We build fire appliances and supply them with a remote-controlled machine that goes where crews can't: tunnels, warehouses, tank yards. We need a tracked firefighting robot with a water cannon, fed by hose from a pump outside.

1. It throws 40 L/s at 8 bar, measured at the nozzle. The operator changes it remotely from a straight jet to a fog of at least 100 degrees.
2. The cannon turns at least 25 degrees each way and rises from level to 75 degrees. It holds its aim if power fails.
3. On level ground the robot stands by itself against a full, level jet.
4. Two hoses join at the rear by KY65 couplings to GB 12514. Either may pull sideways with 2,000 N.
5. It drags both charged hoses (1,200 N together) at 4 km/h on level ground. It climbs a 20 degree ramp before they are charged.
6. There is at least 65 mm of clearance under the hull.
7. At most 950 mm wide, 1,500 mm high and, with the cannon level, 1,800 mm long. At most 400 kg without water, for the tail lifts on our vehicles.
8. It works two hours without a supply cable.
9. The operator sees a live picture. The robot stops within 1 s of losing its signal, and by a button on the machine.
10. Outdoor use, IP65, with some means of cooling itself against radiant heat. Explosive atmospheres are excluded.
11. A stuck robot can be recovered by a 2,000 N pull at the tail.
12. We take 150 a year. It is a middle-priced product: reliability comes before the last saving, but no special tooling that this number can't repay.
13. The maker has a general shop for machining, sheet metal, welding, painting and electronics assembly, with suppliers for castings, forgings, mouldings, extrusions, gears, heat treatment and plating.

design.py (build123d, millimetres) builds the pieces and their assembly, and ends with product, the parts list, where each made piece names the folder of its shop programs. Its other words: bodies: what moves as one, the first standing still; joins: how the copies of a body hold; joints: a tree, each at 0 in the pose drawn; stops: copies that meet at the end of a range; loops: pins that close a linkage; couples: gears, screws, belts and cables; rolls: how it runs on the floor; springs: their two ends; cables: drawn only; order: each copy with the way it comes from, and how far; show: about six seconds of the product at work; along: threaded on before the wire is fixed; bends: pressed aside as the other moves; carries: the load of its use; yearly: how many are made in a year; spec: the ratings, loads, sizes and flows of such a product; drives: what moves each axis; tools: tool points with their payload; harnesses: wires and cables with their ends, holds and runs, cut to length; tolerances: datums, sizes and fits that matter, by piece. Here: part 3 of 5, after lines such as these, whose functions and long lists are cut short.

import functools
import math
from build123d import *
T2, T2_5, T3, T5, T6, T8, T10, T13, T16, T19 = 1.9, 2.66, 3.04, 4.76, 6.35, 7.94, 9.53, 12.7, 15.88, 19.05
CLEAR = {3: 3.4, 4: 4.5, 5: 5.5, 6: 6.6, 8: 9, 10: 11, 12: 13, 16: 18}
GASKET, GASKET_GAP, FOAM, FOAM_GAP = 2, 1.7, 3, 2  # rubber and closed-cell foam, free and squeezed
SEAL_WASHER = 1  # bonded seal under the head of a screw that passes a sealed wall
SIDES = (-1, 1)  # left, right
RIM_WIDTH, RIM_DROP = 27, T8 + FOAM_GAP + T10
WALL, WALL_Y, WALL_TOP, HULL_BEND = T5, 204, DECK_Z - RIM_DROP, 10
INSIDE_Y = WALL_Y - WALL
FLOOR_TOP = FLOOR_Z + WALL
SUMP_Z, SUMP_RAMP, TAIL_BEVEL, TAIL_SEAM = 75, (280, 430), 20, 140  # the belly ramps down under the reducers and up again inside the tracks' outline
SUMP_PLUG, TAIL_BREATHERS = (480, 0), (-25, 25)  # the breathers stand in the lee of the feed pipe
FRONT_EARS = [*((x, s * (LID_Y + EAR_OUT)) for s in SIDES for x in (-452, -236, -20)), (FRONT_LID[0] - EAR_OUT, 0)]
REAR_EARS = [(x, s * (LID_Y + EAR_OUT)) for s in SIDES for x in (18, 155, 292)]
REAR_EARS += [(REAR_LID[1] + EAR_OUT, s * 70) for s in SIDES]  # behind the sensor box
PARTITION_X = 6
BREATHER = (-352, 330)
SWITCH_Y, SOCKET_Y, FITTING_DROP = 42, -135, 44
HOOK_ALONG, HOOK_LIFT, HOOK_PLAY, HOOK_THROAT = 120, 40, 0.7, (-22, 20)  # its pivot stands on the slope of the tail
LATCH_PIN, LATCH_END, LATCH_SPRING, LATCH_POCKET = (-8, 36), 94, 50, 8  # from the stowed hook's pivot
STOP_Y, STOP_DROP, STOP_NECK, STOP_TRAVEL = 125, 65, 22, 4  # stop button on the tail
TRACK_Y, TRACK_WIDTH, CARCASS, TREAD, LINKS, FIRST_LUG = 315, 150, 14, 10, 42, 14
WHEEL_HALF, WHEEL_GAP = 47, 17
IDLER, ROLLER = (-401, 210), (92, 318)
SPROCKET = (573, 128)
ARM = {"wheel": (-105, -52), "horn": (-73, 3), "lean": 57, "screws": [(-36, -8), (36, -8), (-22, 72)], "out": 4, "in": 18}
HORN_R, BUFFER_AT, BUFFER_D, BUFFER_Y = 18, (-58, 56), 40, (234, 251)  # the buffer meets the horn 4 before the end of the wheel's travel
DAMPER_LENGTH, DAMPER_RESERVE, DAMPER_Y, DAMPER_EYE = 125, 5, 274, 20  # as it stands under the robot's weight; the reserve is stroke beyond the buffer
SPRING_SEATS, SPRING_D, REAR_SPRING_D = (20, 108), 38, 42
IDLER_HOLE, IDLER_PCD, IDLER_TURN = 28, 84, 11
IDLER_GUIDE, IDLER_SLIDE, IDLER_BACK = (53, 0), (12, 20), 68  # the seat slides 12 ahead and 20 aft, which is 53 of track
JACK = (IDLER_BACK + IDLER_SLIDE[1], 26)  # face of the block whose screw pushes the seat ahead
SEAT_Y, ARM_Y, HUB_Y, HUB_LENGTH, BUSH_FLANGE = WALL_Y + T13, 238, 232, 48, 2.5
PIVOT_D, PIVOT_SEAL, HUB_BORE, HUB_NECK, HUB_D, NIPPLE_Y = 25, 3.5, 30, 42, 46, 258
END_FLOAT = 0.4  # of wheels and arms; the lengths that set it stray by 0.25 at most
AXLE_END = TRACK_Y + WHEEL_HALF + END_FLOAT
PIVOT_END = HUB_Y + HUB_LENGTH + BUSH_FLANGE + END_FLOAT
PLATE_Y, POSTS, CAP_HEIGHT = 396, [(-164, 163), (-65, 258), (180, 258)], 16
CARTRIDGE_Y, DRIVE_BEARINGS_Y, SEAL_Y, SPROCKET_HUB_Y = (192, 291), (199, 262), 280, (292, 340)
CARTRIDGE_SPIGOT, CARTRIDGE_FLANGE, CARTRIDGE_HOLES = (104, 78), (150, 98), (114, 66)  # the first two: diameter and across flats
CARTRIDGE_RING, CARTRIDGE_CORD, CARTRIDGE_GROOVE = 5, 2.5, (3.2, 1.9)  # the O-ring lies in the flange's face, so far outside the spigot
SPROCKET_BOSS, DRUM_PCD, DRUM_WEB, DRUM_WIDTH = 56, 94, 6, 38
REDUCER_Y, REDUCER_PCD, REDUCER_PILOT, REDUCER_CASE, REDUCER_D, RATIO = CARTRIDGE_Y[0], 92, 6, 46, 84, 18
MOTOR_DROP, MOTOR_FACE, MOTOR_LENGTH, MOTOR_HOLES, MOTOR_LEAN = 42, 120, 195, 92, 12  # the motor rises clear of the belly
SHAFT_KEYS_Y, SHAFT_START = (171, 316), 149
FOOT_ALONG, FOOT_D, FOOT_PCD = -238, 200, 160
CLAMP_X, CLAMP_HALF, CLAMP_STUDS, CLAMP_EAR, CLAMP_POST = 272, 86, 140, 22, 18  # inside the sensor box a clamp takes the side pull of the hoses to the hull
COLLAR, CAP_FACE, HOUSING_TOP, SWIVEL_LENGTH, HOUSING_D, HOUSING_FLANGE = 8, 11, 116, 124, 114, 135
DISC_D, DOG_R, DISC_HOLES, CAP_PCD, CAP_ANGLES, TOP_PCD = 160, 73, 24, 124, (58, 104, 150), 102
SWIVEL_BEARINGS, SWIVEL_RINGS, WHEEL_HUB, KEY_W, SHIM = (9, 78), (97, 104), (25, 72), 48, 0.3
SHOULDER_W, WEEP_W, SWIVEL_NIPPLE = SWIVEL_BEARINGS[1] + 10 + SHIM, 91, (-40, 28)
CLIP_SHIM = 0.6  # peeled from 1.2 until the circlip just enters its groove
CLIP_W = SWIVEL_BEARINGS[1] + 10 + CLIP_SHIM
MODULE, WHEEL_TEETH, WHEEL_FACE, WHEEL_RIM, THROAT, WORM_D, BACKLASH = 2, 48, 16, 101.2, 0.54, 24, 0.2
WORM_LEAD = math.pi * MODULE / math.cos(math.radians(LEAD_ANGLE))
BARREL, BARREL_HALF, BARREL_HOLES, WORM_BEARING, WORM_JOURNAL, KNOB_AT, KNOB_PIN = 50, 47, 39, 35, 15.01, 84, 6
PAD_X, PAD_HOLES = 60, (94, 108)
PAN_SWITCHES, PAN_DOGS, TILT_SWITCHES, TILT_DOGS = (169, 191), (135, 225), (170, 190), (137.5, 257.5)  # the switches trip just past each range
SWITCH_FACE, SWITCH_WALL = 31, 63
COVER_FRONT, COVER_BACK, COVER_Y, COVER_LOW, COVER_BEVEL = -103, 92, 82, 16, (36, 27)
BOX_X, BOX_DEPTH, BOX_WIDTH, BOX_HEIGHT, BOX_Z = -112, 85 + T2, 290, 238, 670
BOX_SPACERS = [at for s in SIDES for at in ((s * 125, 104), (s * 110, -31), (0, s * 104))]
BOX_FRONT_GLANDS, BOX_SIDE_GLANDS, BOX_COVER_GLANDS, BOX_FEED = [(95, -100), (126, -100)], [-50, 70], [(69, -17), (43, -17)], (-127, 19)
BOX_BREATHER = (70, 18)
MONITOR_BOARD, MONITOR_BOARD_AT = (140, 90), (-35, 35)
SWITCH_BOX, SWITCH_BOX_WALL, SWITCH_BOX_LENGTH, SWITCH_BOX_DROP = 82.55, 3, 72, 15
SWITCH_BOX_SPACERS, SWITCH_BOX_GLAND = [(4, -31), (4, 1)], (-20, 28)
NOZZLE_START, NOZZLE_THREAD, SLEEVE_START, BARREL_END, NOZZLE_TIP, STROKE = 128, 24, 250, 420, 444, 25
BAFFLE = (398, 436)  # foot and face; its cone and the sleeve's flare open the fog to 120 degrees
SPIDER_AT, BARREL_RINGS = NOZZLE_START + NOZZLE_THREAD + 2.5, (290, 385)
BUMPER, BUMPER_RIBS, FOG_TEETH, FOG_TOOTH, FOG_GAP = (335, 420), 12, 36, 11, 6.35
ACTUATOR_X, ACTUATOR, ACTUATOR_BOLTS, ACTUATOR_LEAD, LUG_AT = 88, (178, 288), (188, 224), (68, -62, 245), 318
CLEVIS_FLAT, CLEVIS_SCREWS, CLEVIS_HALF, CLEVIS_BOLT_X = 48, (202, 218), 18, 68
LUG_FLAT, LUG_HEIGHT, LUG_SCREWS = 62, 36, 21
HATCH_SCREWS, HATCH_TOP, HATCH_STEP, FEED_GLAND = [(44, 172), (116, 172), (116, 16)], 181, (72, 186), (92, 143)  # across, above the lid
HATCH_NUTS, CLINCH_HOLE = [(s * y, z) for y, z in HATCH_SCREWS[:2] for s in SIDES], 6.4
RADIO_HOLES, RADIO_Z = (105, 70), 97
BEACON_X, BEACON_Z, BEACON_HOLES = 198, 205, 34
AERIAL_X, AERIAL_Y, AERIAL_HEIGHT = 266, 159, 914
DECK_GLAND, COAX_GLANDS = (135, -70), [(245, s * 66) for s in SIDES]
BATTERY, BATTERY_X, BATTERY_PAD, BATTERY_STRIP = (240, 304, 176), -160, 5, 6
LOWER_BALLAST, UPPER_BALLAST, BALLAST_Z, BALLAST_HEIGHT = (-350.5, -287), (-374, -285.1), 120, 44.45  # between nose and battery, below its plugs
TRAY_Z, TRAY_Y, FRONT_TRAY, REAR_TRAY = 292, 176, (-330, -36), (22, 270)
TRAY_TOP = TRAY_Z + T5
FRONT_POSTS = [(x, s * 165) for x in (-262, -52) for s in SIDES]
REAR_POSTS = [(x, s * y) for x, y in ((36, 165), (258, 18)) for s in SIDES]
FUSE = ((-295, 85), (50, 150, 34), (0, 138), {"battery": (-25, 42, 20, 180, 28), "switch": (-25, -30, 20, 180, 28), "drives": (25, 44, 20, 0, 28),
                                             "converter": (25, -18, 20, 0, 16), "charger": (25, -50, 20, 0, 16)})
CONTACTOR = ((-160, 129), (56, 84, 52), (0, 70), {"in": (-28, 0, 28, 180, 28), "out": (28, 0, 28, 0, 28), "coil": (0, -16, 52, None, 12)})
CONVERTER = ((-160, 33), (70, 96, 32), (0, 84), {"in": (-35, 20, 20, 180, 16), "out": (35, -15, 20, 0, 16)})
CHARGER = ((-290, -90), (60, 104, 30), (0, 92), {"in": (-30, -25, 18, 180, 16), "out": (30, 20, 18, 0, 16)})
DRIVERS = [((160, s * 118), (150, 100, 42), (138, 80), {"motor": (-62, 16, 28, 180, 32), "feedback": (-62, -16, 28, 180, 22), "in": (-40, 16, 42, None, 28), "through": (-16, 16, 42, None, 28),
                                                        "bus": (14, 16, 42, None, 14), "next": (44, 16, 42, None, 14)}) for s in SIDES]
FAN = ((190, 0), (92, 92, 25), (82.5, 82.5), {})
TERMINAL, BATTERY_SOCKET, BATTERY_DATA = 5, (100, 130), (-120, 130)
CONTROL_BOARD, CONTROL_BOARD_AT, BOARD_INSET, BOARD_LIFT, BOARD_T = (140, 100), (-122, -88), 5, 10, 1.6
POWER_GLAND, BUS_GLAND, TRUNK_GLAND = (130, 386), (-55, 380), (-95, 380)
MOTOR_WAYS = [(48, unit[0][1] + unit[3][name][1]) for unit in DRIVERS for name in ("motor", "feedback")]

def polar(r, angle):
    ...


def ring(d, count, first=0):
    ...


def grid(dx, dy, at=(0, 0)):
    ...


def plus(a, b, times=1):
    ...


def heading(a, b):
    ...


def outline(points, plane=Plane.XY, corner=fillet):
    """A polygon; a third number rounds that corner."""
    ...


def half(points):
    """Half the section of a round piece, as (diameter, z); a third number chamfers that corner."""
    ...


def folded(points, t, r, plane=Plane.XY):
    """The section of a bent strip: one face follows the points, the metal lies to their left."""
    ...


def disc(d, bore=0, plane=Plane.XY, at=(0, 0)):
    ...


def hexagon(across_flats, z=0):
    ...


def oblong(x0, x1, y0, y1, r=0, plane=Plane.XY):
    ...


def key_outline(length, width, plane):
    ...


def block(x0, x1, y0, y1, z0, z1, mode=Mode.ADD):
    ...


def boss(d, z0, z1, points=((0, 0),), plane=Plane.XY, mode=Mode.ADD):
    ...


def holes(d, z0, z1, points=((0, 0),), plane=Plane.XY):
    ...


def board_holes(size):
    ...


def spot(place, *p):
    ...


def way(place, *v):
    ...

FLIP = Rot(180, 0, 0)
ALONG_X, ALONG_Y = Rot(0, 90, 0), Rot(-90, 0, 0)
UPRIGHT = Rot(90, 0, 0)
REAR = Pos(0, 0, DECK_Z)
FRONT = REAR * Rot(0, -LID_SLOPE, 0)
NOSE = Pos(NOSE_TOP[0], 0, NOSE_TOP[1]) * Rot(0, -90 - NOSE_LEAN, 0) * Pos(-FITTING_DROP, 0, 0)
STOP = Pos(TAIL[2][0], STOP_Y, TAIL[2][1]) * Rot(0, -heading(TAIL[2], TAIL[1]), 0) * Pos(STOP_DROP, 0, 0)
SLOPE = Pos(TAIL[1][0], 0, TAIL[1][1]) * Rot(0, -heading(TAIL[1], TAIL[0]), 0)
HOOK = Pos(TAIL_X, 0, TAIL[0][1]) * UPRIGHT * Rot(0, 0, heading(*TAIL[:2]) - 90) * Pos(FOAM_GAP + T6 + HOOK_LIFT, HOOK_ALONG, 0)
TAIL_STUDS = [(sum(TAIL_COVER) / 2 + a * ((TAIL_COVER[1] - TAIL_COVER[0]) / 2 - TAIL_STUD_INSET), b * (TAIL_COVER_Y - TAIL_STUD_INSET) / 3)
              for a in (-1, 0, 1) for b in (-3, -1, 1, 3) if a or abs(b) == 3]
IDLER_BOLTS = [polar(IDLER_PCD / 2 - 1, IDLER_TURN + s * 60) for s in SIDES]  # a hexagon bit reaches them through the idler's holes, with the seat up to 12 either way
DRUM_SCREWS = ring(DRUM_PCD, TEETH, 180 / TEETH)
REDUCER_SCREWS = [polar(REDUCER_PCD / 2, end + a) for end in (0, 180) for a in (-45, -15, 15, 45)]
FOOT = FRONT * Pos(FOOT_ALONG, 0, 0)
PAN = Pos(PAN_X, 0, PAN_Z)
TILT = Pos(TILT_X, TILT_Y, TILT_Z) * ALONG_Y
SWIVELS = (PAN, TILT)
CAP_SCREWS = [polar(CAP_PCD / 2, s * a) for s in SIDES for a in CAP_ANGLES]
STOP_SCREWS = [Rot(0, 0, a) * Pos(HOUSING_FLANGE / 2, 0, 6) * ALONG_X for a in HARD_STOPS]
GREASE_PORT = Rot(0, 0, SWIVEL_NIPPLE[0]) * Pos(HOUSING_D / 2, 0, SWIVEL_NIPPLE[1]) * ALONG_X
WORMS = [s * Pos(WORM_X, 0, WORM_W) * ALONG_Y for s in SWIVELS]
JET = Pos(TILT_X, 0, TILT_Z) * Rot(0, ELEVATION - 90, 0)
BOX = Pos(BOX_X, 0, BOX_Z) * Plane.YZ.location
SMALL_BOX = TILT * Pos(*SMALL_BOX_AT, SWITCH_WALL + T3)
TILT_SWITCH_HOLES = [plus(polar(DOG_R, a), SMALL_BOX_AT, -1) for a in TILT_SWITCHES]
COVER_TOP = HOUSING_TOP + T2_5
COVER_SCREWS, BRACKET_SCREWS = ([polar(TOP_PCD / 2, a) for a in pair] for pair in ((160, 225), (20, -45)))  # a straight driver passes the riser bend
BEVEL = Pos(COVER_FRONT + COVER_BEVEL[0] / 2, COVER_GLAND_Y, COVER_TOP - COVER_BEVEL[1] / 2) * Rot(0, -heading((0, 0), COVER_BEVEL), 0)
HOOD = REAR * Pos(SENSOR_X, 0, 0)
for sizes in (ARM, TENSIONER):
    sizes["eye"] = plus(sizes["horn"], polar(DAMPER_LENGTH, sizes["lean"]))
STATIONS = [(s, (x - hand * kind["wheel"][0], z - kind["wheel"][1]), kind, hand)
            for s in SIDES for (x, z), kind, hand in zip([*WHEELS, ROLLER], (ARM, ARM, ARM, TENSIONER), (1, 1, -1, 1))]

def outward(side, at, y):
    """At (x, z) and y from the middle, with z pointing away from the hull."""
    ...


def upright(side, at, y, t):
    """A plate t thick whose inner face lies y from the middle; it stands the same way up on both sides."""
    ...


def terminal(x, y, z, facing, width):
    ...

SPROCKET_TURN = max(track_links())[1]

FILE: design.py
def make_beacon():
    with BuildPart() as p:
        revolve(half([(0, -48), (54, -48, 2), (54, 22), (0, 22)]))
        block(-23, 23, 0, 37, -12, 12)
        holes(4, -27, -37, grid(BEACON_HOLES, 0), Plane.XZ)
    return p.part


def make_beacon_lens():
    with BuildPart() as p:
        revolve(outline([(0, 22), (26, 22), (26, 30), (24, 30), (24, 58, 18), (0, 58)], Plane.XZ))
    return p.part


def make_whip_aerial():
    spring = [q for z in range(88, 128, 4) for q in ((8, z), (11, z + 1.5), (11, z + 2.5))]
    with BuildPart() as p:
        revolve(half([(0, -14), (16, -14), (16, 72), (18, 72), (18, 86), *spring, (7, 130), (3.5, 134), (3.5, 488), (8, 492), (8, 550), (3, 554), (3, AERIAL_HEIGHT - 6),
                      (5, AERIAL_HEIGHT - 5), (5, AERIAL_HEIGHT), (0, AERIAL_HEIGHT)]))
        extrude(hexagon(22), 10)
    return p.part


def make_video_aerial():
    with BuildPart() as p:
        revolve(half([(0, -14), (16, -14), (16, 72), (12, 76), (10, 210, 2), (0, 210)]))
        extrude(hexagon(22), 10)
    return p.part


def make_radio():
    with BuildPart() as p:
        extrude(oblong(-60, 60, -42, 42, 4), 26)
        holes(4, 0, 9, grid(*RADIO_HOLES))
    return p.part


def make_nose_fitting(neck):
    with BuildPart() as p:
        extrude(oblong(-neck * 0.85, neck * 0.85, -neck * 0.85, neck * 0.85, 5), 4)
        boss(6, 4, 6, grid(neck * 1.3, neck * 1.3))
        boss(neck, -34, 22)
    return p.part


def make_fitting_cap(neck):
    with BuildPart() as p:
        revolve(half([(neck, 8), (neck + 12, 8, 1), (neck + 12, 30, 2), (10, 30), (10, 36, 1), (0, 36), (0, 22), (neck, 22)]))
        holes(5, 8, 30, ring(neck + 14, 10))
    return p.part


def make_stop_button():
    with BuildPart() as p:
        revolve(half([(0, -36), (STOP_NECK, -36), (STOP_NECK, 0), (60, 0), (60, 2), (30, 2), (30, 16), (12.1, 16), (12.1, 12), (16.1, 12), (16.1, 8 - STOP_TRAVEL), (0, 8 - STOP_TRAVEL)]))
    return p.part


def make_stop_button_head():
    with BuildPart() as p:
        revolve(half([(0, 8), (16, 8), (16, 12), (12, 12), (12, 22), (40, 22), (40, 34, 5), (0, 34)]))
    return p.part


def make_plug(d, across_flats, length):
    with BuildPart() as p:
        boss(d, -length, 0)
        extrude(hexagon(across_flats), 4)
        boss(0.7 * across_flats, 4, 6)
    return p.part


# ---------------------------------------------------------------- electrics
def make_board(size):
    with BuildPart() as p:
        extrude(oblong(-size[0] / 2, size[0] / 2, -size[1] / 2, size[1] / 2), BOARD_T)
        holes(3.2, 0, BOARD_T, board_holes(size))
    return p.part


def make_control_board():
    return make_board(CONTROL_BOARD)


def make_monitor_board():
    return make_board(MONITOR_BOARD)


def make_battery():
    length, width, height = BATTERY
    with BuildPart() as p:
        extrude(oblong(-length / 2, length / 2, -width / 2, width / 2, 8), height)
        y, z = BATTERY_SOCKET
        block(-length / 2 - TERMINAL, 0, y - 30, y + 30, z - 15, z + 15)
        boss(12, -length / 2 - TERMINAL, 0, [BATTERY_DATA], Plane.YZ)
        for s in SIDES:
            extrude(oblong(-58, 58, s * 58 - 42, s * 58 + 42, 10, Plane.XY.offset(height)), -50, mode=Mode.SUBTRACT)
            boss(16, -58, 58, [(s * 58, height - 9)], Plane.YZ)  # sunken handle
    return p.part


def make_unit(unit):
    """A cased unit on a 4 mm foot that stands out at its two fixed ends."""
    _, (length, width, height), fixing, terminals = unit
    x, y = (length / 2 - 13, width / 2) if fixing[0] > fixing[1] else (length / 2, width / 2 - 13)
    with BuildPart() as p:
        extrude(oblong(-length / 2, length / 2, -width / 2, width / 2, 3), 4)
        extrude(oblong(-x, x, -y, y, 3), height)
        holes(CLEAR[4], 0, 4, grid(*fixing))
        for one in terminals.values():
            extrude(oblong(-7, 7, -one[4] / 2, one[4] / 2, plane=Plane(terminal(*one))), TERMINAL)
    return p.part


def make_fan():
    _, (size, _, height), fixing, _ = FAN
    with BuildPart() as p:
        extrude(oblong(-size / 2, size / 2, -size / 2, size / 2, 5), height)
        holes(88, 0, height)
        boss(36, 0, height)
        with Locations((0, 0, height / 2)):
            with PolarLocations(31, 7):
                Box(29, 22, 1.5, rotation=(35, 0, 0))
        holes(CLEAR[4], 0, height, grid(*fixing))
    return p.part


# ---------------------------------------------------------------- standard parts
@functools.cache
def make_cap_screw(d, length):
    head = {3: 5.5, 4: 7, 5: 8.5, 6: 10, 8: 13, 10: 16, 12: 18}[d]
    with BuildPart() as p:
        revolve(half([(0, -length), (d, -length), (d, 0), (head, 0), (head, d, d / 10), (0, d)]))
        extrude(hexagon(0.8 * d, d), -0.55 * d, mode=Mode.SUBTRACT)
    return p.part


@functools.cache
def make_button_screw(d, length):
    head, high = {3: 5.7, 4: 7.6, 5: 9.5, 8: 14}[d], 0.55 * d
    with BuildPart() as p:
        revolve(half([(0, -length), (d, -length), (d, 0), (head, 0), (head, 0.15 * high), (0.85 * head, 0.5 * high), (0.45 * head, high), (0, high)]))
        extrude(hexagon(0.6 * d, high), -0.6 * high, mode=Mode.SUBTRACT)
    return p.part


def make_washer_screw(screw, washer, t=SEAL_WASHER):  # the washer is captive
    with BuildPart() as p:
        with Locations((0, 0, t)):
            add(screw)
        boss(washer, 0, t)
    return p.part


def make_hex_bolt(d, length, across_flats, high):
    with BuildPart() as p:
        boss(d, -length, 0)
        extrude(hexagon(across_flats), high)
    return p.part


def make_nut(d, across_flats, high, insert=0):
    with BuildPart() as p:
        extrude(hexagon(across_flats), high)
        if insert:
            boss(0.87 * across_flats, high, high + insert)
        holes(d, 0, high + insert)
    return p.part


def make_cap_nut():  # DIN 1587 M6
    with BuildPart() as p:
        extrude(hexagon(10), 4.8)
        revolve(outline([(0, 4.8), (4.75, 4.8), (4.75, 12, 4.5), (0, 12)], Plane.XZ))
        holes(6, 0, 7.2)
    return p.part


def make_shoulder_screw():
    with BuildPart() as p:
        revolve(half([(0, -12), (8, -12), (8, 0), (10, 0), (10, 20), (20, 20), (20, 25, 0.5), (0, 25)]))
        extrude(hexagon(5, 25), -3.3, mode=Mode.SUBTRACT)
    return p.part


def make_sump_plug():
    with BuildPart() as p:
        boss(10, -8, 0)
        extrude(hexagon(5), -4, mode=Mode.SUBTRACT)
    return p.part


def make_clinch_nut():
    with BuildPart() as p:
        revolve(half([(5, -0.9), (CLINCH_HOLE, -0.9), (CLINCH_HOLE, 0), (8.7, 0), (8.7, 2), (5, 2)]))
    return p.part


def make_ring(bore, d, t):
    with BuildPart() as p:
        extrude(disc(d, bore), t)
    return p.part


def make_race(seat, race, t):
    with BuildPart() as p:
        revolve(half([(seat, 0), (race, 0), (race, 0.3 * t), (race + 3, 0.4 * t), (race + 3, 0.6 * t), (race, 0.7 * t), (race, t), (seat, t)]))
    return p.part


def make_o_ring(bore, cord):
    with BuildPart() as p:
        Torus((bore + cord) / 2, cord / 2)
    return p.part


def make_circlip():
    with BuildPart() as p:
        extrude(disc(84, 72), 2.5)
        block(0, 45, -3, 3, 0, 2.5, Mode.SUBTRACT)
    return p.part


def make_bush():
    with BuildPart() as p:
        revolve(half([(PIVOT_D, -17.5), (HUB_BORE + 0.05, -17.5, 0.5), (HUB_BORE + 0.05, 0), (35, 0), (35, BUSH_FLANGE), (PIVOT_D, BUSH_FLANGE, 0.5)]))
    return p.part


def make_grease_nipple():
    with BuildPart() as p:
        revolve(half([(0, -5), (6, -5), (6, 3), (4, 5), (4, 6), (6.5, 7.5), (4.5, 10.5), (0, 10.5)]))
        extrude(hexagon(7), 3)
    return p.part


def make_key(width, high, length):
    with BuildPart() as p:
        extrude(key_outline(length, width, Plane.YZ), high)
    return p.part


def make_spacer(d, across_flats, length, stud=0):
    with BuildPart() as p:
        extrude(hexagon(across_flats), length)
        holes(d, length - min(14, length - 2 * bool(stud)), length)
        if stud:
            boss(d, -stud, 0)
        else:
            holes(d, 0, min(14, length))
    return p.part


def make_tie_mount():
    with BuildPart() as p:
        extrude(oblong(-9.5, 9.5, -9.5, 9.5, 2), 1.5)
        block(-3, 3, -4, 4, 0, 4.5)
        block(-2, 2, -4, 4, 1.5, 3.2, Mode.SUBTRACT)
    return p.part


def make_tie_bridge():
    with BuildPart() as p:
        extrude(folded([(-10, 0), (-4, 0), (-4, 3.5), (4, 3.5), (4, 0), (10, 0)], 1, 0.5, Plane.XZ), 4, both=True)
    return p.part


def make_gland(thread, across_flats, cable):
    with BuildPart() as p:
        revolve(half([(0, -8), (thread, -8), (thread, 14), (thread - 3, 18), (0, 18)]))
        extrude(hexagon(across_flats), 3.5)
        extrude(hexagon(across_flats - 1, 6), 8)
        holes(cable, -8, 18)
    return p.part


def make_grommet(hole, bore, t):
    with BuildPart() as p:
        revolve(half([(bore, -2, 0.5), (hole + 4, -2, 1), (hole + 4, 0), (hole, 0), (hole, t), (hole + 4, t), (hole + 4, t + 2, 1), (bore, t + 2, 0.5)]))
    return p.part


# ---------------------------------------------------------------- where each copy goes, in the order of assembly
PLACES, BODIES, JOINS, JOINTS, STOPS, LOOPS, COUPLES, SPRINGS, BENDS, DRIVES, GROUPS = {}, {"hull": []}, [], [], [], [], [], [], [], [], []
UP, DOWN, AFT, AHEAD = (0, 0, 1), (0, 0, -1), (1, 0, 0), (-1, 0, 0)
SIDE_NAME = {-1: "left", 1: "right"}


def copy_of(piece, place, body):
    PLACES.setdefault(piece, []).append(place)
    BODIES.setdefault(body, []).append(f"{piece}-{len(PLACES[piece])}")
    return BODIES[body][-1]


def join(first, others, how):
    JOINS.extend([first, other, how] for other in ([others] if isinstance(others, str) else others))


def fit(steps, piece, places, body="hull", come=UP, travel=60, path=None, more=None, **joined):
    """Places copies of a piece, which come in along a direction of their own, and joins them: weld=copy, press=copy.
    Copies with a short way in are brought up from the side, one by one."""
    names, by_way = [], {}
    for place in places if isinstance(places, list) else [places]:
        names.append(copy_of(piece, place, body))
        by_way.setdefault((tuple(way(place, *come)), travel < 45 and len(names)), []).append(names[-1])
        for how, others in joined.items():
            join(names[-1], others, how)
    for (direction, _), some in by_way.items():
        steps.append({"put": some, **({} if not steps else {"path": path} if path else {"from": direction, "travel": travel}), **(more or {})})
    return names if isinstance(places, list) else names[0]


def fit_unit(steps, place, parts, come=UP, travel=60, path=None):
    """The parts of one bought unit, each (piece, body) or (piece, body, place), go in together."""
    names = [copy_of(piece, own[0] if own else place, body) for piece, body, *own in parts]
    steps.append({"put": names, **({} if not steps else {"path": path} if path else {"from": way(place, *come), "travel": travel})})
    return names


def fit_group(steps, name, own, direction=UP, travel=150, path=None):
    GROUPS.append({"group": name, "steps": own})
    steps.append({"put": ["@" + name], **({} if not steps else {"path": path} if path else {"from": direction, "travel": travel})})


def pattern(place, points, z=0, turn=Location()):
    return [place * Pos(*p, z) * turn for p in points]


def joint(name, on, place, axis=UP, kind="hinge", **more):
    JOINTS.append({"name": name, "type": kind, "on": on, "moves": name, "at": spot(place), "axis": way(place, *axis), **more})


def gland(steps, thread, place, t=0, body="hull", travel=10, seal=""):
    """A cable gland, screwed into plate, or held in sheet t thick by a lock nut."""
    name = fit(steps, f"Gland M{thread}{seal}", place, body, travel=travel)
    if t:
        fit(steps, f"Gland nut M{thread}", place * FLIP * Pos(0, 0, t), body, travel=travel)
    return {"by": name, "at": spot(place, 0, 0, 5), "along": way(place)}


def station_plate(steps, piece, s, pivot, hand, y, t, body="hull", **joined):
    place = upright(s, pivot, y, t) * (Location() if hand > 0 else Pos(0, 0, t) * Rot(0, 180, 0))
    return fit(steps, piece, place, body, (0, 0, -s * hand), **joined)


def tie_mount(steps, place, on, body="hull"):
    """A self-adhesive mount; the bundle runs along its x."""
    return {"tie": fit(steps, "Tie mount", place, body, travel=100, glue=on), "at": spot(place, 0, 0, 7), "along": way(place, *AFT)}


def tie_bridge(steps, place, on):
    """On sheet that faces the fire: a spot-welded bridge for a stainless tie; the bundle runs along its x."""
    return {"tie": fit(steps, "Tie bridge", place, "monitor pan", travel=100, weld=on), "at": spot(place, 0, 0, 7), "along": way(place, *AFT)}


def end_screw(steps, place, body="hull"):
    fit(steps, "Axle washer", place, body, travel=20)
    fit(steps, "Screw M8x16, thread lock", place * Pos(0, 0, 3), body, travel=20)


def heavy_end_screw(steps, place, body="hull"):
    fit(steps, "Sprocket washer", place, body)
    fit(steps, "Screw M12x25, thread lock", place * Pos(0, 0, 4), body)


def hull_weldment(steps):
    belly = fit(steps, "Belly plate", Location())
    fit(steps, "Battery tray", Pos(BATTERY_X, 0, FLOOR_TOP), travel=300, weld=belly)
    fit(steps, "Tray post", pattern(Location(), FRONT_POSTS + REAR_POSTS, TRAY_Z), travel=300, weld=belly)
    walls = []
    for s in SIDES:
        own, out = [], (0, 0, -s)
        wall = fit(own, "Hull side", upright(s, (0, 0), INSIDE_Y, WALL), weld=belly)
        for _, pivot, kind, hand in (station for station in STATIONS if station[0] == s):
            station_plate(own, "Suspension pad" if kind is ARM else "Tensioner pad", s, pivot, hand, WALL_Y, T13, weld=wall)
        fit(own, "Idler pad", upright(s, IDLER, WALL_Y, T13), come=out, weld=wall)
        fit(own, "Post pad", [outward(s, at, WALL_Y) for at in POSTS], weld=wall)
        fit(own, "Drive pad", outward(s, SPROCKET, WALL_Y), weld=wall)
        fit(own, "Jack block", outward(s, plus(IDLER, JACK), WALL_Y), weld=wall)
        fit_group(steps, f"{SIDE_NAME[s]} wall", own, (0, s, 0), 40)
        walls.append(wall)
    for k, name in enumerate(("Lower", "Upper")):
        fit(steps, f"{name} ballast bar", Pos(0, 0, BALLAST_Z + k * BALLAST_HEIGHT), travel=300, weld=walls)
    tail = fit(steps, "Tail plate", Location(), come=(0.6, 0, 0.8), travel=400, weld=[belly, *walls])
    partition = fit(steps, "Partition", Pos(PARTITION_X, 0, 0) * Plane.YZ.location, come=(0, 1, 0), travel=380, weld=[belly, *walls])
    rim = fit(steps, "Rear rim", REAR * Pos(0, 0, -RIM_DROP), weld=[tail, partition, *walls])
    fit(steps, "Front rim", FRONT * Pos(0, 0, -RIM_DROP), weld=[belly, rim, *walls])
    fit(steps, "Tail stud", pattern(SLOPE, TAIL_STUDS), weld=tail)  # shot on through a template


def tail_cover(steps):
    own = []
    fit(steps, "Tail gasket", SLOPE, glue="Tail plate-1")
    fit(steps, "Tail spacer", pattern(SLOPE, TAIL_STUDS))  # the nuts clamp steel on steel
    cover = fit(own, "Tail cover", SLOPE * Pos(0, 0, FOAM_GAP))
    fit(own, "Hook lug", [HOOK * Pos(0, 0, s * (T16 / 2 + HOOK_PLAY + T10 / 2) - T10 / 2) for s in SIDES], come=AFT, weld=cover)
    fit_group(steps, "tail cover", own, way(SLOPE), 60)
    fit(steps, "Tail washer", pattern(SLOPE, TAIL_STUDS, FOAM_GAP + T6))
    fit(steps, "Tail nut, thread lock", pattern(SLOPE, TAIL_STUDS, FOAM_GAP + T6 + 1.6))


def tow_hook(steps):
    (nose, back), own, gate = HOOK_THROAT, [], []
    outside, seat = T16 / 2 + HOOK_PLAY + T10, HOOK * Pos(nose + T2, LATCH_SPRING, 0) * ALONG_X
    name = fit(own, "Tow hook", HOOK * Pos(0, 0, -T16 / 2), "tow hook")
    spring = fit(own, "Latch spring", seat, "tow hook", DOWN)
    latch = fit(gate, "Hook latch", HOOK, "hook latch")
    fit(gate, "Screw M3x6, thread lock", seat * FLIP * Pos(0, 0, T2), "hook latch")  # its tip seats the spring
    fit_group(own, "hook latch", gate, path=[way(HOOK, 0, -10.5, 0), way(HOOK, -60, 0, 0)])
    fit(own, "Latch pin", HOOK * Pos(*LATCH_PIN, -12), "tow hook", press=name)
    fit_group(steps, "tow hook", own, way(HOOK, *AFT), 90)
    tip = (nose + T2, LATCH_END)
    opened = round(heading(LATCH_PIN, tip) - math.degrees(math.acos((back - LATCH_PIN[0]) / math.dist(LATCH_PIN, tip))), 1)
    fit(steps, "Hook spring washer", [HOOK * turn * Pos(0, 0, T16 / 2) for turn in (Location(), FLIP)], come=AFT)
    fit(steps, "Hook bolt", HOOK * Pos(0, 0, outside), travel=70)
    fit(steps, "Hook nut", HOOK * FLIP * Pos(0, 0, outside), travel=30)
    joint("tow hook", "hull", HOOK, DOWN, range=[0, 180], holds_by=["Hook spring washer-1", name])
    STOPS.extend({"joint": "tow hook", "at": end, "between": [name, "Tail cover-1"]} for end in (0, 180))
    joint("hook latch", "tow hook", HOOK * Pos(*LATCH_PIN), DOWN, range=[0, opened])
    STOPS.extend({"joint": "hook latch", "at": end, "between": [latch, name]} for end in (0, opened))
    SPRINGS.append({"copy": spring, "from": ["tow hook", spot(HOOK, LATCH_POCKET, LATCH_SPRING, 0)], "to": ["hook latch", spot(seat)]})


def hull_fittings(steps):
    fit(steps, "Breather", [outward(s, BREATHER, WALL_Y) for s in SIDES])
    fit(steps, "Breather", [STOP * Pos(0, y - STOP_Y, 0) for y in TAIL_BREATHERS])
    fit(steps, "Sump plug", Pos(*SUMP_PLUG, SUMP_Z) * FLIP)  # flush with the belly, on thread sealant
    for name, y in (("Main switch", SWITCH_Y), ("Charging socket", SOCKET_Y)):
        place = NOSE * Pos(0, y, 0)
        fit(steps, name, place)
        fit(steps, f"{name} nut", place * FLIP * Pos(0, 0, WALL), travel=40)
        fit(steps, f"{name} cap", place)
    wall = Pos(PARTITION_X, 0, 0) * Plane.YZ.location
    for name, thread, at in (("power", 20, POWER_GLAND), ("bus", 16, BUS_GLAND), ("trunk", 20, TRUNK_GLAND)):
        HOLDS[name] = gland(steps, thread, wall * Pos(*at) * FLIP, T3, travel=80)


def motor_place(s):
    return Pos(SPROCKET[0], s * (REDUCER_Y - REDUCER_CASE - MOTOR_DROP), SPROCKET[1]) * Rot(0, MOTOR_LEAN - 90, 0) * Pos(0, 0, MOTOR_FACE)


def track_drive(steps, s):
    turning, rotor = (f"{SIDE_NAME[s]} {name}" for name in ("sprocket", "rotor"))
    axis, motor = outward(s, SPROCKET, 0), motor_place(s)
    shaft, head = axis * Rot(0, 0, -s * SPROCKET_TURN), axis * Pos(0, 0, REDUCER_Y - REDUCER_CASE) * Rot(0, 0, s * MOTOR_LEAN)
    keys = [shaft * Pos(12.5, 0, y) for y in SHAFT_KEYS_Y]
    spindle, cartridge, sprocket = [], [], []
    name = fit(spindle, "Drive shaft", shaft, turning)
    fit(spindle, "Flamepath sleeve", axis, travel=150)
    for y, come in zip(DRIVE_BEARINGS_Y, (DOWN, UP)):
        join(fit_unit(spindle, axis * Pos(0, 0, y), [("Drive bearing inner ring", turning), ("Drive bearing outer ring", "hull")], come, 110)[0], name, "press")
    fit(spindle, "Seal sleeve", axis, turning, travel=80, glue=name)  # the retaining compound also seals its bore
    fit(spindle, "Shaft key", keys[0], turning, AFT, 30)
    housing = fit(cartridge, "Cartridge", axis)
    fit_group(cartridge, f"{turning} shaft", spindle, (0, -s, 0), 170)
    fit(cartridge, "Preload washer", axis * Pos(0, 0, DRIVE_BEARINGS_Y[0] - 1), come=DOWN, travel=100)
    fit(cartridge, "Shaft seal", axis * Pos(0, 0, SEAL_Y), travel=70, press=housing)
    fit(cartridge, "Cartridge O-ring", axis * Pos(0, 0, SEAT_Y + CARTRIDGE_GROOVE[1] / 2), come=DOWN, travel=120)
    fit_group(steps, f"{turning} cartridge", cartridge, (0, s, 0), 120)
    fit(steps, "Screw M10x20, thread lock", pattern(axis, grid(*CARTRIDGE_HOLES), SEAT_Y + 10))
    # The reducer is lowered through the tail's opening and slid along the shaft into the cartridge's bore, where it hangs 5 clear of the hull
    _, _, output, bevel = fit_unit(steps, axis * Pos(0, 0, REDUCER_Y), [
        ("Reducer case", "hull"), ("Reducer head", "hull", head), ("Reducer output", turning, shaft * Pos(0, 0, REDUCER_Y)), ("Reducer input", rotor, motor)],
        path=[[0, -52 * s, 0], way(SLOPE, -31, 0, 0), way(SLOPE, 0, 0, 160)])
    fit(steps, "Sealing screw M6x45, thread lock", pattern(axis, REDUCER_SCREWS, SEAT_Y + 10), travel=120)
    stator, armature = fit_unit(steps, motor, [("Drive motor", "hull"), ("Drive motor rotor", rotor)], path=[way(motor, 0, 0, 40), [-176, 0, 0], [0, 0, 400]])
    fit(steps, "Screw M8x25, thread lock", pattern(motor, grid(MOTOR_HOLES, MOTOR_HOLES), 10), travel=222)
    fit(steps, "Shaft key", keys[1], turning, AFT, 30)
    fit(sprocket, "Sprocket", shaft, turning)
    for place in (shaft * Pos(0, 0, TRACK_Y), shaft * Pos(0, 0, TRACK_Y) * FLIP):
        fit(sprocket, "Sprocket drum", place, turning)
        fit(sprocket, "Screw M6x16, thread lock", pattern(place, DRUM_SCREWS, WHEEL_GAP + DRUM_WEB), turning)
    fit_group(steps, f"{turning} wheel", sprocket, (0, s, 0), 90)
    heavy_end_screw(steps, shaft * Pos(0, 0, SPROCKET_HUB_Y[1]), turning)
    joint(turning, "hull", outward(s, SPROCKET, TRACK_Y), (0, 0, -s))
    joint(rotor, "hull", motor)
    COUPLES.append({"follows": rotor, "drive": turning, "ratio": -RATIO * s, "between": [bevel, output], "unit": True})
    DRIVES.append({"joint": turning, "by": [stator, armature], "rated": 72, "peak": 158, "speed": 1083, "brake": True})  # 7 links a turn: 1080 N at 1.26 m/s


def wheel(steps, s, at, name, on, piece, angle=0):
    own, middle = [], outward(s, at, TRACK_Y) * Rot(0, 0, -s * angle)
    hub = TREADS[s][name] = fit(own, piece, middle, name)
    for turn in (Location(), FLIP):
        if piece == "Road wheel":
            TREADS[s][name] = fit(own, "Tyre", middle * turn, name, glue=hub)
        join(fit_unit(own, middle * turn * Pos(0, 0, WHEEL_HALF - 14), [("Wheel bearing inner ring", on), ("Wheel bearing outer ring", name)])[1], hub, "press")
    fit_group(steps, name, own, (0, s, 0), 120)
    end_screw(steps, outward(s, at, AXLE_END), on)
    joint(name, on, middle, (0, 0, -s))

def station(steps, number, s, pivot, kind, hand):
    """A seat, an arm on a sealed and greased pivot, a twin wheel and a coil-over damper."""
    road = kind is ARM
    name = f"{SIDE_NAME[s]} " + (f"arm {number % 4 + 1}" if road else "tensioner")
    on_hull = lambda at: (pivot[0] + hand * at[0], pivot[1] + at[1])
    hub_at, horn, eye = (on_hull(kind[k]) for k in ("wheel", "horn", "eye"))
    axis, out, seat_steps, arm_steps, damper_steps = outward(s, pivot, 0), (0, s, 0), [], [], []
    seat = station_plate(seat_steps, "Suspension seat" if road else "Tensioner seat", s, pivot, hand, SEAT_Y, T10)
    fit(seat_steps, "Pivot pin", axis, weld=seat)
    fit(seat_steps, "Seat pin", outward(s, eye, 0), weld=seat)
    if road:
        stop = outward(s, on_hull(BUFFER_AT), 0)
        buffer = fit(seat_steps, "Buffer", stop, glue=fit(seat_steps, "Buffer pin", stop, weld=seat))
    fit_group(steps, f"{name} seat", seat_steps, out, 40)
    fit(steps, "Screw M10x20, thread lock", [outward(s, on_hull(at), SEAT_Y + T10) for at in kind["screws"]])
    arm = station_plate(arm_steps, "Wheel arm" if road else "Tensioner arm", s, pivot, hand, ARM_Y, T13, name)
    away = axis * Rot(0, 0, 180 * (hub_at[0] > pivot[0]))
    hub = fit(arm_steps, "Pivot hub", away, name, weld=arm)
    fit(arm_steps, "Wheel axle", outward(s, hub_at, 0), name, weld=arm)
    fit(arm_steps, "Arm pin", outward(s, horn, 0), name, weld=arm)
    faces = [axis * Pos(0, 0, HUB_Y) * FLIP, axis * Pos(0, 0, HUB_Y + HUB_LENGTH)]
    fit(arm_steps, "Pivot bush", faces, name, press=hub)
    fit(arm_steps, "Pivot seal", [face * Pos(0, 0, (BUSH_FLANGE + gap - PIVOT_SEAL) / 2) for face, gap in zip(faces, (0, END_FLOAT))], name)
    fit(arm_steps, "Grease nipple", away * Pos(HUB_D / 2, 0, NIPPLE_Y) * ALONG_X, name)
    fit_group(steps, name, arm_steps, out, 80)
    heavy_end_screw(steps, axis * Pos(0, 0, PIVOT_END))
    a, b = math.hypot(*kind["horn"]), math.hypot(*kind["eye"])
    opening = [math.degrees(math.acos((a * a + b * b - (DAMPER_LENGTH + more) ** 2) / (2 * a * b))) for more in (0, kind["out"], -kind["in"])]
    swing = [round(opening[0] - end, 2) for end in opening[1:]]
    joint(name, "hull", axis * Pos(0, 0, HUB_Y + HUB_LENGTH / 2), (0, 0, s * hand), range=swing)
    strut = Pos(eye[0], s * DAMPER_Y, eye[1]) * Rot(0, 90 - heading(eye, horn), 0)
    tube, rod, unit = f"{name} damper", f"{name} damper rod", ("Damper", "Damper", "Rear damper", "Tensioner damper")[number % 4]
    parts = fit_unit(damper_steps, strut, [(f"{unit} body", tube), (f"{unit} rod", rod), (f"{unit} spring", tube, strut * Pos(0, 0, SPRING_SEATS[0]))])
    steps.append({"put": parts, "from": out, "travel": 110})
    ends = [outward(s, at, DAMPER_Y + DAMPER_EYE / 2 + 0.2) for at in (eye, horn)]
    for end, body in zip(ends, ("hull", name)):
        fit(steps, "Damper screw, thread lock", end, body)
    joint(tube, "hull", strut, (0, 1, 0))
    joint(rod, tube, strut * Pos(0, 0, 70), DOWN, "slide", range=[-kind["out"], kind["in"] + DAMPER_RESERVE * road])
    LOOPS.append({"between": [rod, name], "at": spot(strut, 0, 0, DAMPER_LENGTH), "axis": [0, 1, 0]})
    SPRINGS.append({"copy": parts[2], "from": [tube, spot(strut, 0, 0, SPRING_SEATS[0])], "to": [rod, spot(strut, 0, 0, SPRING_SEATS[1])]})
    STOPS.extend({"joint": name, "at": end, "between": pair} for end, pair in zip(swing, (parts[:2], [arm, buffer] if road else parts[:2])))
    if road:
        BENDS.append([buffer, arm])
    wheel(steps, s, hub_at, f"{name} wheel", name, "Road wheel")


def running_gear(steps, s):
    own, screw, name = [], [], f"{SIDE_NAME[s]} idler"
    jack = Pos(IDLER[0], s * (SEAT_Y + T19 / 2), IDLER[1] + JACK[1]) * ALONG_X
    fit(screw, "Jack screw", jack * Pos(0, 0, IDLER_BACK + 50))
    fit(screw, "Jack nut", jack * Pos(0, 0, JACK[0] + T13), come=DOWN)
    fit_group(steps, f"{name} jack", screw, AFT, 36)
    seat = fit(own, "Idler seat", upright(s, IDLER, SEAT_Y, T19))
    fit(own, "Idler axle", outward(s, IDLER, 0), weld=seat)
    fit_group(steps, f"{name} seat", own, (0, s, 0), 40)
    fit(steps, "Idler guide screw, thread lock", outward(s, plus(IDLER, IDLER_GUIDE), SEAT_Y))  # the seat slides under its head
    for number, sprung in enumerate(STATIONS):
        if sprung[0] == s:
            station(steps, number, *sprung)
    wheel(steps, s, IDLER, name, "hull", "Idler", IDLER_TURN)
    fit(steps, "Post stud", [outward(s, at, WALL_Y + 30.5) for at in POSTS])
    fit(steps, "Plate post", [outward(s, at, SEAT_Y) for at in POSTS], travel=170)
    track = copy_of("Track", Pos(0, s * TRACK_Y, 0) * UPRIGHT, "hull")
    steps.append({"put": [track], "in_place": "wound"})  # the endless track is levered over the wheels with the idler run back
    for piece, y in (("Idler washer", SEAT_Y + T19), ("Idler bolt, thread lock", SEAT_Y + T19 + 4)):  # run in through the idler, and torqued once the track is jacked tight
        fit(steps, piece, [outward(s, plus(IDLER, at), y) for at in IDLER_BOLTS], travel=190)
    for follower, tread in TREADS[s].items():
        COUPLES.append({"follows": follower, "drive": f"{SIDE_NAME[s]} sprocket", "between": [tread, f"Sprocket drum-{2 + s}"], "belt": track})
    fit(steps, "Side plate", upright(s, (0, 0), PLATE_Y, T10), come=(0, 0, -s))
    fit(steps, "Plate cap", [outward(s, at, PLATE_Y + T10) for at in POSTS])


def on_tray(steps, piece, unit, screw="Screw M4x10, thread lock", foot=4):
    place = Pos(*unit[0], TRAY_TOP)
    fit(steps, piece, place)
    fit(steps, screw, pattern(place, grid(*unit[2]), foot))


def hull_electrics(steps):
    floor, front, rear = Pos(BATTERY_X, 0, FLOOR_TOP + T2), [], []
    button = fit_unit(steps, STOP, [("Stop button", "hull"), ("Stop button head", "stop button")])
    fit(steps, "Stop button nut", STOP * FLIP * Pos(0, 0, WALL), path=[way(STOP, 0, 0, -40), [-60, 0, 0], [0, 0, 200]])
    joint("stop button", "hull", STOP * Pos(0, 0, 12), DOWN, "slide", range=[0, STOP_TRAVEL], holds_by=button)  # it latches when struck
    STOPS.extend({"joint": "stop button", "at": end, "between": button} for end in (0, STOP_TRAVEL))
    fit(steps, "Battery pad", floor, travel=380, glue="Battery tray-1")
    fit(steps, "Battery", floor * Pos(0, 0, BATTERY_PAD), travel=380)
    tray = fit(front, "Control tray", Pos(0, 0, TRAY_Z))
    fit(front, "Battery strip", pattern(Pos(BATTERY_X, 0, 0), grid(0, BATTERY[1] - 50), TRAY_Z - BATTERY_STRIP), come=DOWN, glue=tray)
    for piece, unit in (("Main fuse", FUSE), ("Contactor", CONTACTOR), ("Converter", CONVERTER), ("Charging unit", CHARGER)):
        on_tray(front, piece, unit)
    HOLDS["coil tie"] = tie_mount(front, Pos(*CONVERTER[0], TRAY_TOP + CONVERTER[1][2]) * Rot(0, 0, 90), "Converter-1")
    HOLDS["battery tie"] = tie_mount(front, Pos(-305, -160, TRAY_TOP), tray)
    board = Pos(*CONTROL_BOARD_AT, TRAY_TOP)
    fit(front, "Board standoff", pattern(board, board_holes(CONTROL_BOARD)))
    fit(front, "Control board", board * Pos(0, 0, BOARD_LIFT))
    fit(front, "Screw M3x6, thread lock", pattern(board, board_holes(CONTROL_BOARD), BOARD_LIFT + BOARD_T))
    fit_group(steps, "control tray", front, UP, 200)
    tray = fit(rear, "Driver tray", Pos(0, 0, TRAY_Z))
    for name, at in (("trunk tie", (66, -45)), ("stop tie", (247, 0))):
        HOLDS[name] = tie_mount(rear, Pos(*at, TRAY_TOP) * Rot(0, 0, 90), tray)
    fit(rear, "Tray grommet", pattern(Location(), MOTOR_WAYS, TRAY_Z))
    for unit in DRIVERS:
        on_tray(rear, "Motor driver", unit)
    HOLDS["driver tie"] = tie_mount(rear, Pos(190, -79, TRAY_TOP + DRIVERS[0][1][2]), "Motor driver-1")
    on_tray(rear, "Fan", FAN, "Screw M4x30, thread lock", FAN[1][2])
    fit_group(steps, "driver tray", rear, path=[[0, 0, 10], [10, 0, 0], [0, 0, 190]])
    fit(steps, "Screw M6x16, thread lock", pattern(Location(), FRONT_POSTS + REAR_POSTS, TRAY_TOP), travel=25)


def lids(steps):
    front, rear, lower = [], [], Pos(0, 0, -T8)
    for name, frame, ears in (("Front", FRONT, FRONT_EARS), ("Rear", REAR, REAR_EARS)):
        fit(steps, f"{name} gasket", frame * Pos(0, 0, -T8 - FOAM_GAP), glue=f"{name} rim-1")
        fit(steps, "Lid spacer", pattern(frame, ears, -T8 - FOAM_GAP), glue=f"{name} rim-1")  # the screws clamp steel on steel
    lid = fit(rear, "Rear lid", REAR * lower)
    fit(rear, "Box bar", pattern(HOOD, grid(0, 2 * HATCH_SCREWS[2][0])), weld=lid)
    fit(rear, "Clamp post", pattern(REAR, grid(0, CLAMP_STUDS, (CLAMP_X, 0))), weld=lid)
    HOLDS["lid"] = gland(rear, 20, REAR * Pos(*DECK_GLAND))
    HOLDS["left coax"], HOLDS["right coax"] = (gland(rear, 12, REAR * Pos(*at)) for at in COAX_GLANDS)
    for s, piece in zip(SIDES, ("Whip aerial", "Video aerial")):
        fit(rear, piece, REAR * Pos(AERIAL_X, s * AERIAL_Y))
    fit_group(steps, "rear lid", rear)
    fit(steps, "Lid screw", pattern(REAR, REAR_EARS))
    lid = fit(front, "Front lid", FRONT * lower)
    fit(front, "Lid boss", pattern(FOOT, ring(FOOT_PCD, 4, 45), -T8), come=DOWN, weld=lid)
    fit_group(steps, "front lid", front, way(FRONT))
    fit(steps, "Lid screw", pattern(FRONT, FRONT_EARS))


def spigot_weldment(steps, swivel, body, pipe, disc_turn):
    spigot = fit(steps, "Swivel spigot", swivel, body, weld=pipe)
    fit(steps, "Stop disc", swivel * Pos(0, 0, -T6) * Rot(0, 0, disc_turn), body, travel=130, weld=spigot)


def spigot_stack(steps, swivel, body, dogs):
    """What is threaded on a spigot before it enters its housing."""
    at = lambda w: swivel * Pos(0, 0, w)
    bearing = [("Swivel bearing inner ring", body), ("Swivel bearing outer ring", "monitor pan")]
    fit(steps, "Swivel cap", swivel, "monitor pan", travel=120)
    fit(steps, "Screw M5x10, thread lock", [swivel * place for place in STOP_SCREWS], "monitor pan", travel=30)  # hard stops for the trip dogs
    fit_unit(steps, at(SWIVEL_BEARINGS[0]), bearing, travel=120)
    fit(steps, "Swivel spacer", at(WHEEL_HUB[0] - 6), body, travel=120)
    fit(steps, "Swivel key", swivel * Pos(35, 0, KEY_W), body, AFT, 50)
    name = fit(steps, "Worm wheel", swivel, body, travel=100)
    fit(steps, "Swivel spacer", at(WHEEL_HUB[1]), body)
    fit_unit(steps, at(SWIVEL_BEARINGS[1]), bearing)
    fit(steps, "Circlip shim", at(CLIP_W - CLIP_SHIM), body)
    fit(steps, "Swivel circlip", at(CLIP_W), body)
    fit(steps, "Swivel shim", at(SHOULDER_W - SHIM), "monitor pan")  # peeled to 0.02 over the measured gap, so that the cap preloads both bearings
    for w in SWIVEL_RINGS:
        fit(steps, "Swivel O-ring", at(w + 2.1), body)
    fit(steps, "Trip dog", [swivel * Rot(0, 0, a) * Pos(DOG_R, 0) * Rot(0, 0, 30) for a in dogs], body)
    return name


def worm_drive(steps, k, name, wheel_copy, rated, peak, speed):
    place, body, pan = WORMS[k], f"{name} worm", "monitor pan"
    fit(steps, "Screw M5x16, thread lock", pattern(SWIVELS[k], CAP_SCREWS, CAP_FACE + 8), pan, travel=17)
    fit(steps, "Grease nipple", SWIVELS[k] * GREASE_PORT, pan, travel=15)
    worm = fit(steps, "Worm", place, body, DOWN, 110, more={"lead": WORM_LEAD, "at": spot(place)})
    for turn in (Location(), FLIP):
        join(fit_unit(steps, place * turn * Pos(0, 0, WORM_BEARING), [("Worm bearing inner ring", body), ("Worm bearing outer ring", pan)], travel=75)[0], worm, "press")
    ends = [place * turn * Pos(0, 0, BARREL_HALF) for turn in (Location(), FLIP)]
    motor = fit_unit(steps, ends[0], [(f"{name.title()} gearmotor", pan), (f"{name.title()} gearmotor shaft", body)])
    cap = []
    seat = fit(cap, "Worm cap", ends[1], pan)
    fit(cap, "Worm seal", ends[1] * Pos(0, 0, -2.5), pan, DOWN, press=seat)
    fit_group(steps, f"{name} worm cap", cap, way(ends[1]), 70)  # cap and gearmotor sit on flange sealant
    for end, travel in zip(ends, (210, 80)):
        fit(steps, "Screw M4x12, thread lock", pattern(end, grid(BARREL_HOLES, BARREL_HOLES), 6), pan, travel=travel)
    fit(steps, "Hand knob", place * FLIP * Pos(0, 0, KNOB_AT), body)
    fit(steps, "Knob pin", place * Pos(-10, 0, -KNOB_AT - KNOB_PIN) * ALONG_X, body, travel=25, press=worm)
    joint(body, pan, place)
    COUPLES.append({"follows": body, "drive": f"monitor {name}", "ratio": WHEEL_TEETH * (1 - 2 * k), "between": [worm, wheel_copy]})
    DRIVES.append({"joint": f"monitor {name}", "by": motor, "rated": rated, "peak": peak, "speed": speed})  # peak: at the bridge's limit of 2.9 A


def nozzle(steps):
    tilt, sleeve, own, core, outer = "monitor tilt", "nozzle sleeve", [], [], []
    at = lambda s: JET * Pos(0, 0, s)
    fit(own, "Nozzle body", JET, tilt)
    for s in BARREL_RINGS:
        fit(own, "Sleeve O-ring", at(s + 2.1), tilt, travel=130)  # rings and barrel are packed with silicone grease
    name = fit(outer, "Nozzle sleeve", JET, sleeve)
    fit(outer, "Nozzle bumper", at(BUMPER[1]) * FLIP, sleeve, travel=180, glue=name)
    lug = at(LUG_AT) * ALONG_X * Pos(0, 0, LUG_FLAT)
    fit(outer, "Sleeve lug", lug, sleeve)
    fit(outer, "Screw M5x45, thread lock", pattern(lug, grid(0, LUG_SCREWS), LUG_HEIGHT), sleeve)
    fit_group(own, sleeve, outer, way(JET), 180)
    fit(core, "Baffle stem", JET, tilt)
    fit(core, "Spider", at(SPIDER_AT), tilt, DOWN)
    fit(core, "Screw M8x25, thread lock", at(SPIDER_AT) * FLIP, tilt)
    fit_group(own, "baffle stem", core, way(JET, *DOWN), 280)
    fit(own, "Baffle", JET, tilt, travel=70)
    fit(own, "Screw M8x50, thread lock", at(BAFFLE[1]), tilt, travel=80)
    fit(own, "Nozzle gasket", at(SPIDER_AT - 3), tilt, DOWN)
    fit(own, "Actuator clevis", JET, tilt, AFT)
    fit(own, "Screw M5x12, thread lock", [at(s) * ALONG_X * Pos(0, 0, CLEVIS_FLAT + T3) for s in CLEVIS_SCREWS], tilt)
    line = JET * Pos(ACTUATOR_X, 0, 0)
    actuator = fit_unit(own, JET, [("Nozzle actuator", tilt), ("Nozzle actuator rod", sleeve, line)], AFT)
    for piece, turn in (("Screw M5x50", UPRIGHT), ("Lock nut M5", ALONG_Y)):
        fit(own, piece, [JET * Pos(CLEVIS_BOLT_X, 0, s) * turn * Pos(0, 0, CLEVIS_HALF + T3) for s in ACTUATOR_BOLTS], tilt)
    fit(own, "Screw M6x25, thread lock", line * Pos(0, 0, LUG_AT + T16 / 2), sleeve)
    fit(own, "Thread gasket", at(NOZZLE_START + GASKET_GAP - GASKET), tilt, DOWN)
    fit_group(steps, "nozzle", own, way(JET), 60)  # screwed on to its shoulder
    joint(sleeve, tilt, at(BUMPER[0]), kind="slide", range=[0, STROKE])
    DRIVES.append({"joint": sleeve, "by": actuator, "rated": 400, "peak": 600, "speed": 6})


def box_lid(steps, box, place):
    own = []
    lid = fit(own, f"{box} lid", place, "monitor pan")
    fit(own, f"{box} gasket", place * Pos(0, 0, -FOAM), "monitor pan", DOWN, glue=lid)
    fit_group(steps, f"{box.lower()} lid", own, way(place), 40)


def red_boxes(steps):
    pan, small, cover, box = "monitor pan", [], [], []
    union = functools.partial(gland, body=pan, seal=", for conduit")
    pad_screws = lambda swivel, t: [swivel * Pos(-PAD_X - t, 0, w) * Rot(0, -90, 0) for w in PAD_HOLES]
    fit(steps, "Switch bracket", PAN, pan, AHEAD, 30)
    fit(steps, "Screw M5x8, thread lock", pad_screws(PAN, T2), pan, travel=20)
    switches = [polar(DOG_R, a) for a in PAN_SWITCHES]
    fit(steps, "Switch nut", pattern(PAN, switches, SWITCH_WALL + T2), pan, travel=20)
    fit(steps, "Proximity switch", pattern(PAN, switches, SWITCH_FACE), pan, travel=45)
    fit(steps, "Switch nut", pattern(PAN, switches, SWITCH_WALL, FLIP), pan, travel=34)
    top = fit(cover, "Cover top", PAN, pan)
    for s, piece in zip(SIDES, ("Cover side", "Cover motor side")):
        fit(cover, piece, PAN * upright(s, (0, 0), COVER_Y - T2, T2), pan, (0, 0, -s), weld=top)
    for name, at in (("nozzle tie", (-25, 92)), ("pan tie", (-18, 74))):
        HOLDS[name] = tie_bridge(cover, PAN * outward(1, at, COVER_Y - T2) * FLIP, "Cover motor side-1")
    HOLDS["cover"] = union(cover, 20, PAN * BEVEL, T2_5)
    fit_group(steps, "pan cover", cover, AHEAD, 420)
    fit(steps, "Cover screw M5x10, thread lock", pattern(PAN, COVER_SCREWS, COVER_TOP), pan, travel=12)

    tube = fit(small, "Switch box", SMALL_BOX, pan)
    fit(small, "Switch box floor", SMALL_BOX * Pos(0, 0, -T3), pan, DOWN, weld=tube)
    HOLDS["switch box"] = union(small, 20, SMALL_BOX * Pos(SWITCH_BOX_GLAND[0], SWITCH_BOX / 2, SWITCH_BOX_GLAND[1]) * ALONG_Y, SWITCH_BOX_WALL)
    plug = SMALL_BOX * Pos(-SWITCH_BOX / 2, -12, 52) * Rot(0, -90, 0)
    fit(small, "Blanking plug", plug, pan)
    fit(small, "Gland nut M20", plug * FLIP * Pos(0, 0, SWITCH_BOX_WALL), pan, travel=10)
    fit_group(steps, "switch box", small, AHEAD, 60)
    fit(steps, "Sealing screw M5x10, thread lock", pad_screws(TILT, SWITCH_BOX_WALL), pan, travel=15)
    face = SMALL_BOX * Pos(0, 0, -T3 - GASKET_GAP - T5)
    fit(steps, "Switch plate gasket", face * Pos(0, 0, T5), pan, AHEAD, 100)
    fit(steps, "Switch plate", face, pan, AHEAD, 100)
    fit(steps, "Switch box spacer", pattern(SMALL_BOX, SWITCH_BOX_SPACERS), pan, travel=80)
    fit(steps, "Sealing screw M4x16, thread lock", pattern(face, SWITCH_BOX_SPACERS, 0, FLIP), pan, travel=20)
    fit(steps, "Proximity switch", pattern(TILT, [polar(DOG_R, a) for a in TILT_SWITCHES], SWITCH_FACE), pan, travel=115)
    fit(steps, "Seal washer M12", pattern(face, TILT_SWITCH_HOLES, 0, FLIP), pan, travel=26)
    fit(steps, "Switch nut", pattern(face, TILT_SWITCH_HOLES, -SEAL_WASHER, FLIP), pan, travel=26)  # the switches are set on thread sealant
    box_lid(steps, "Switch box", SMALL_BOX * Pos(0, 0, SWITCH_BOX_LENGTH))
    fit(steps, "Sealing screw M4x10, thread lock", pattern(SMALL_BOX, SWITCH_BOX_SPACERS, SWITCH_BOX_LENGTH + T3), pan)

    shell = fit(box, "Monitor box", BOX, pan)
    fit(box, "Box bracket", PAN, pan, AHEAD, weld=shell)
    for name, at, turn in (("tilt tie", (95, 5), -45), ("pan motor tie", (30, -62), 0), ("tilt motor tie", (10, -84), -30)):
        HOLDS[name] = tie_bridge(box, BOX * Pos(*at, T2) * Rot(0, 0, turn), shell)
    vent = BOX * Pos(BOX_BREATHER[0], BOX_HEIGHT / 2, BOX_BREATHER[1]) * ALONG_Y
    fit(box, "Breather", vent, pan)
    fit(box, "Gland nut M12", vent * FLIP * Pos(0, 0, T2), pan, travel=10)
    board, fixing = BOX * Pos(*MONITOR_BOARD_AT, T2), board_holes(MONITOR_BOARD)
    fit(box, "Clinch standoff", pattern(board, fixing, -T2), pan, DOWN, 130, press=shell)
    fit(box, "Monitor board", board * Pos(0, 0, BOARD_LIFT), pan, travel=100)
    fit(box, "Screw M3x6, thread lock", pattern(board, fixing, BOARD_LIFT + BOARD_T), pan)
    fit(box, "Monitor box spacer", pattern(BOX, BOX_SPACERS, T2), pan, travel=100)
    fit(box, "Sealing screw M4x10, thread lock", pattern(BOX, BOX_SPACERS, 0, FLIP), pan, travel=15)
    HOLDS["tilt motor"], HOLDS["tilt switches"] = (union(box, thread, BOX * Pos(*at) * FLIP, T2) for thread, at in zip((16, 20), BOX_FRONT_GLANDS))
    HOLDS["pan motor"], HOLDS["valve"] = (union(box, 16, BOX * Pos(BOX_WIDTH / 2, up, BOX_DEPTH / 2) * ALONG_X, T2) for up in BOX_SIDE_GLANDS)
    HOLDS["box feed"] = union(box, 20, BOX * Pos(BOX_FEED[0], -BOX_HEIGHT / 2, BOX_FEED[1]) * UPRIGHT, T2)
    HOLDS["nozzle"], HOLDS["pan switches"] = (gland(box, 16, BOX * Pos(*at) * FLIP, T2, pan, seal=seal) for at, seal in zip(BOX_COVER_GLANDS, ("", ", small seal")))
    fit_group(steps, "monitor box", box, AFT, 100)
    fit(steps, "Cover screw M5x12, thread lock", pattern(PAN, BRACKET_SCREWS, HOUSING_TOP + T5), pan, path=[[0, 0, 12], [45, 0, 0], [0, 0, 300]])
    box_lid(steps, "Monitor box", BOX * Pos(0, 0, BOX_DEPTH))
    fit(steps, "Sealing screw M4x10, thread lock", pattern(BOX, BOX_SPACERS, BOX_DEPTH + T2), pan, travel=15)


def clamp_half(steps, name, place):
    own = []
    shell = fit(own, "Pipe clamp", place)
    fit(own, "Clamp liner", place, come=(0, -1, 0), glue=shell)
    fit_group(steps, f"{name} pipe clamp", own, UP, 100)
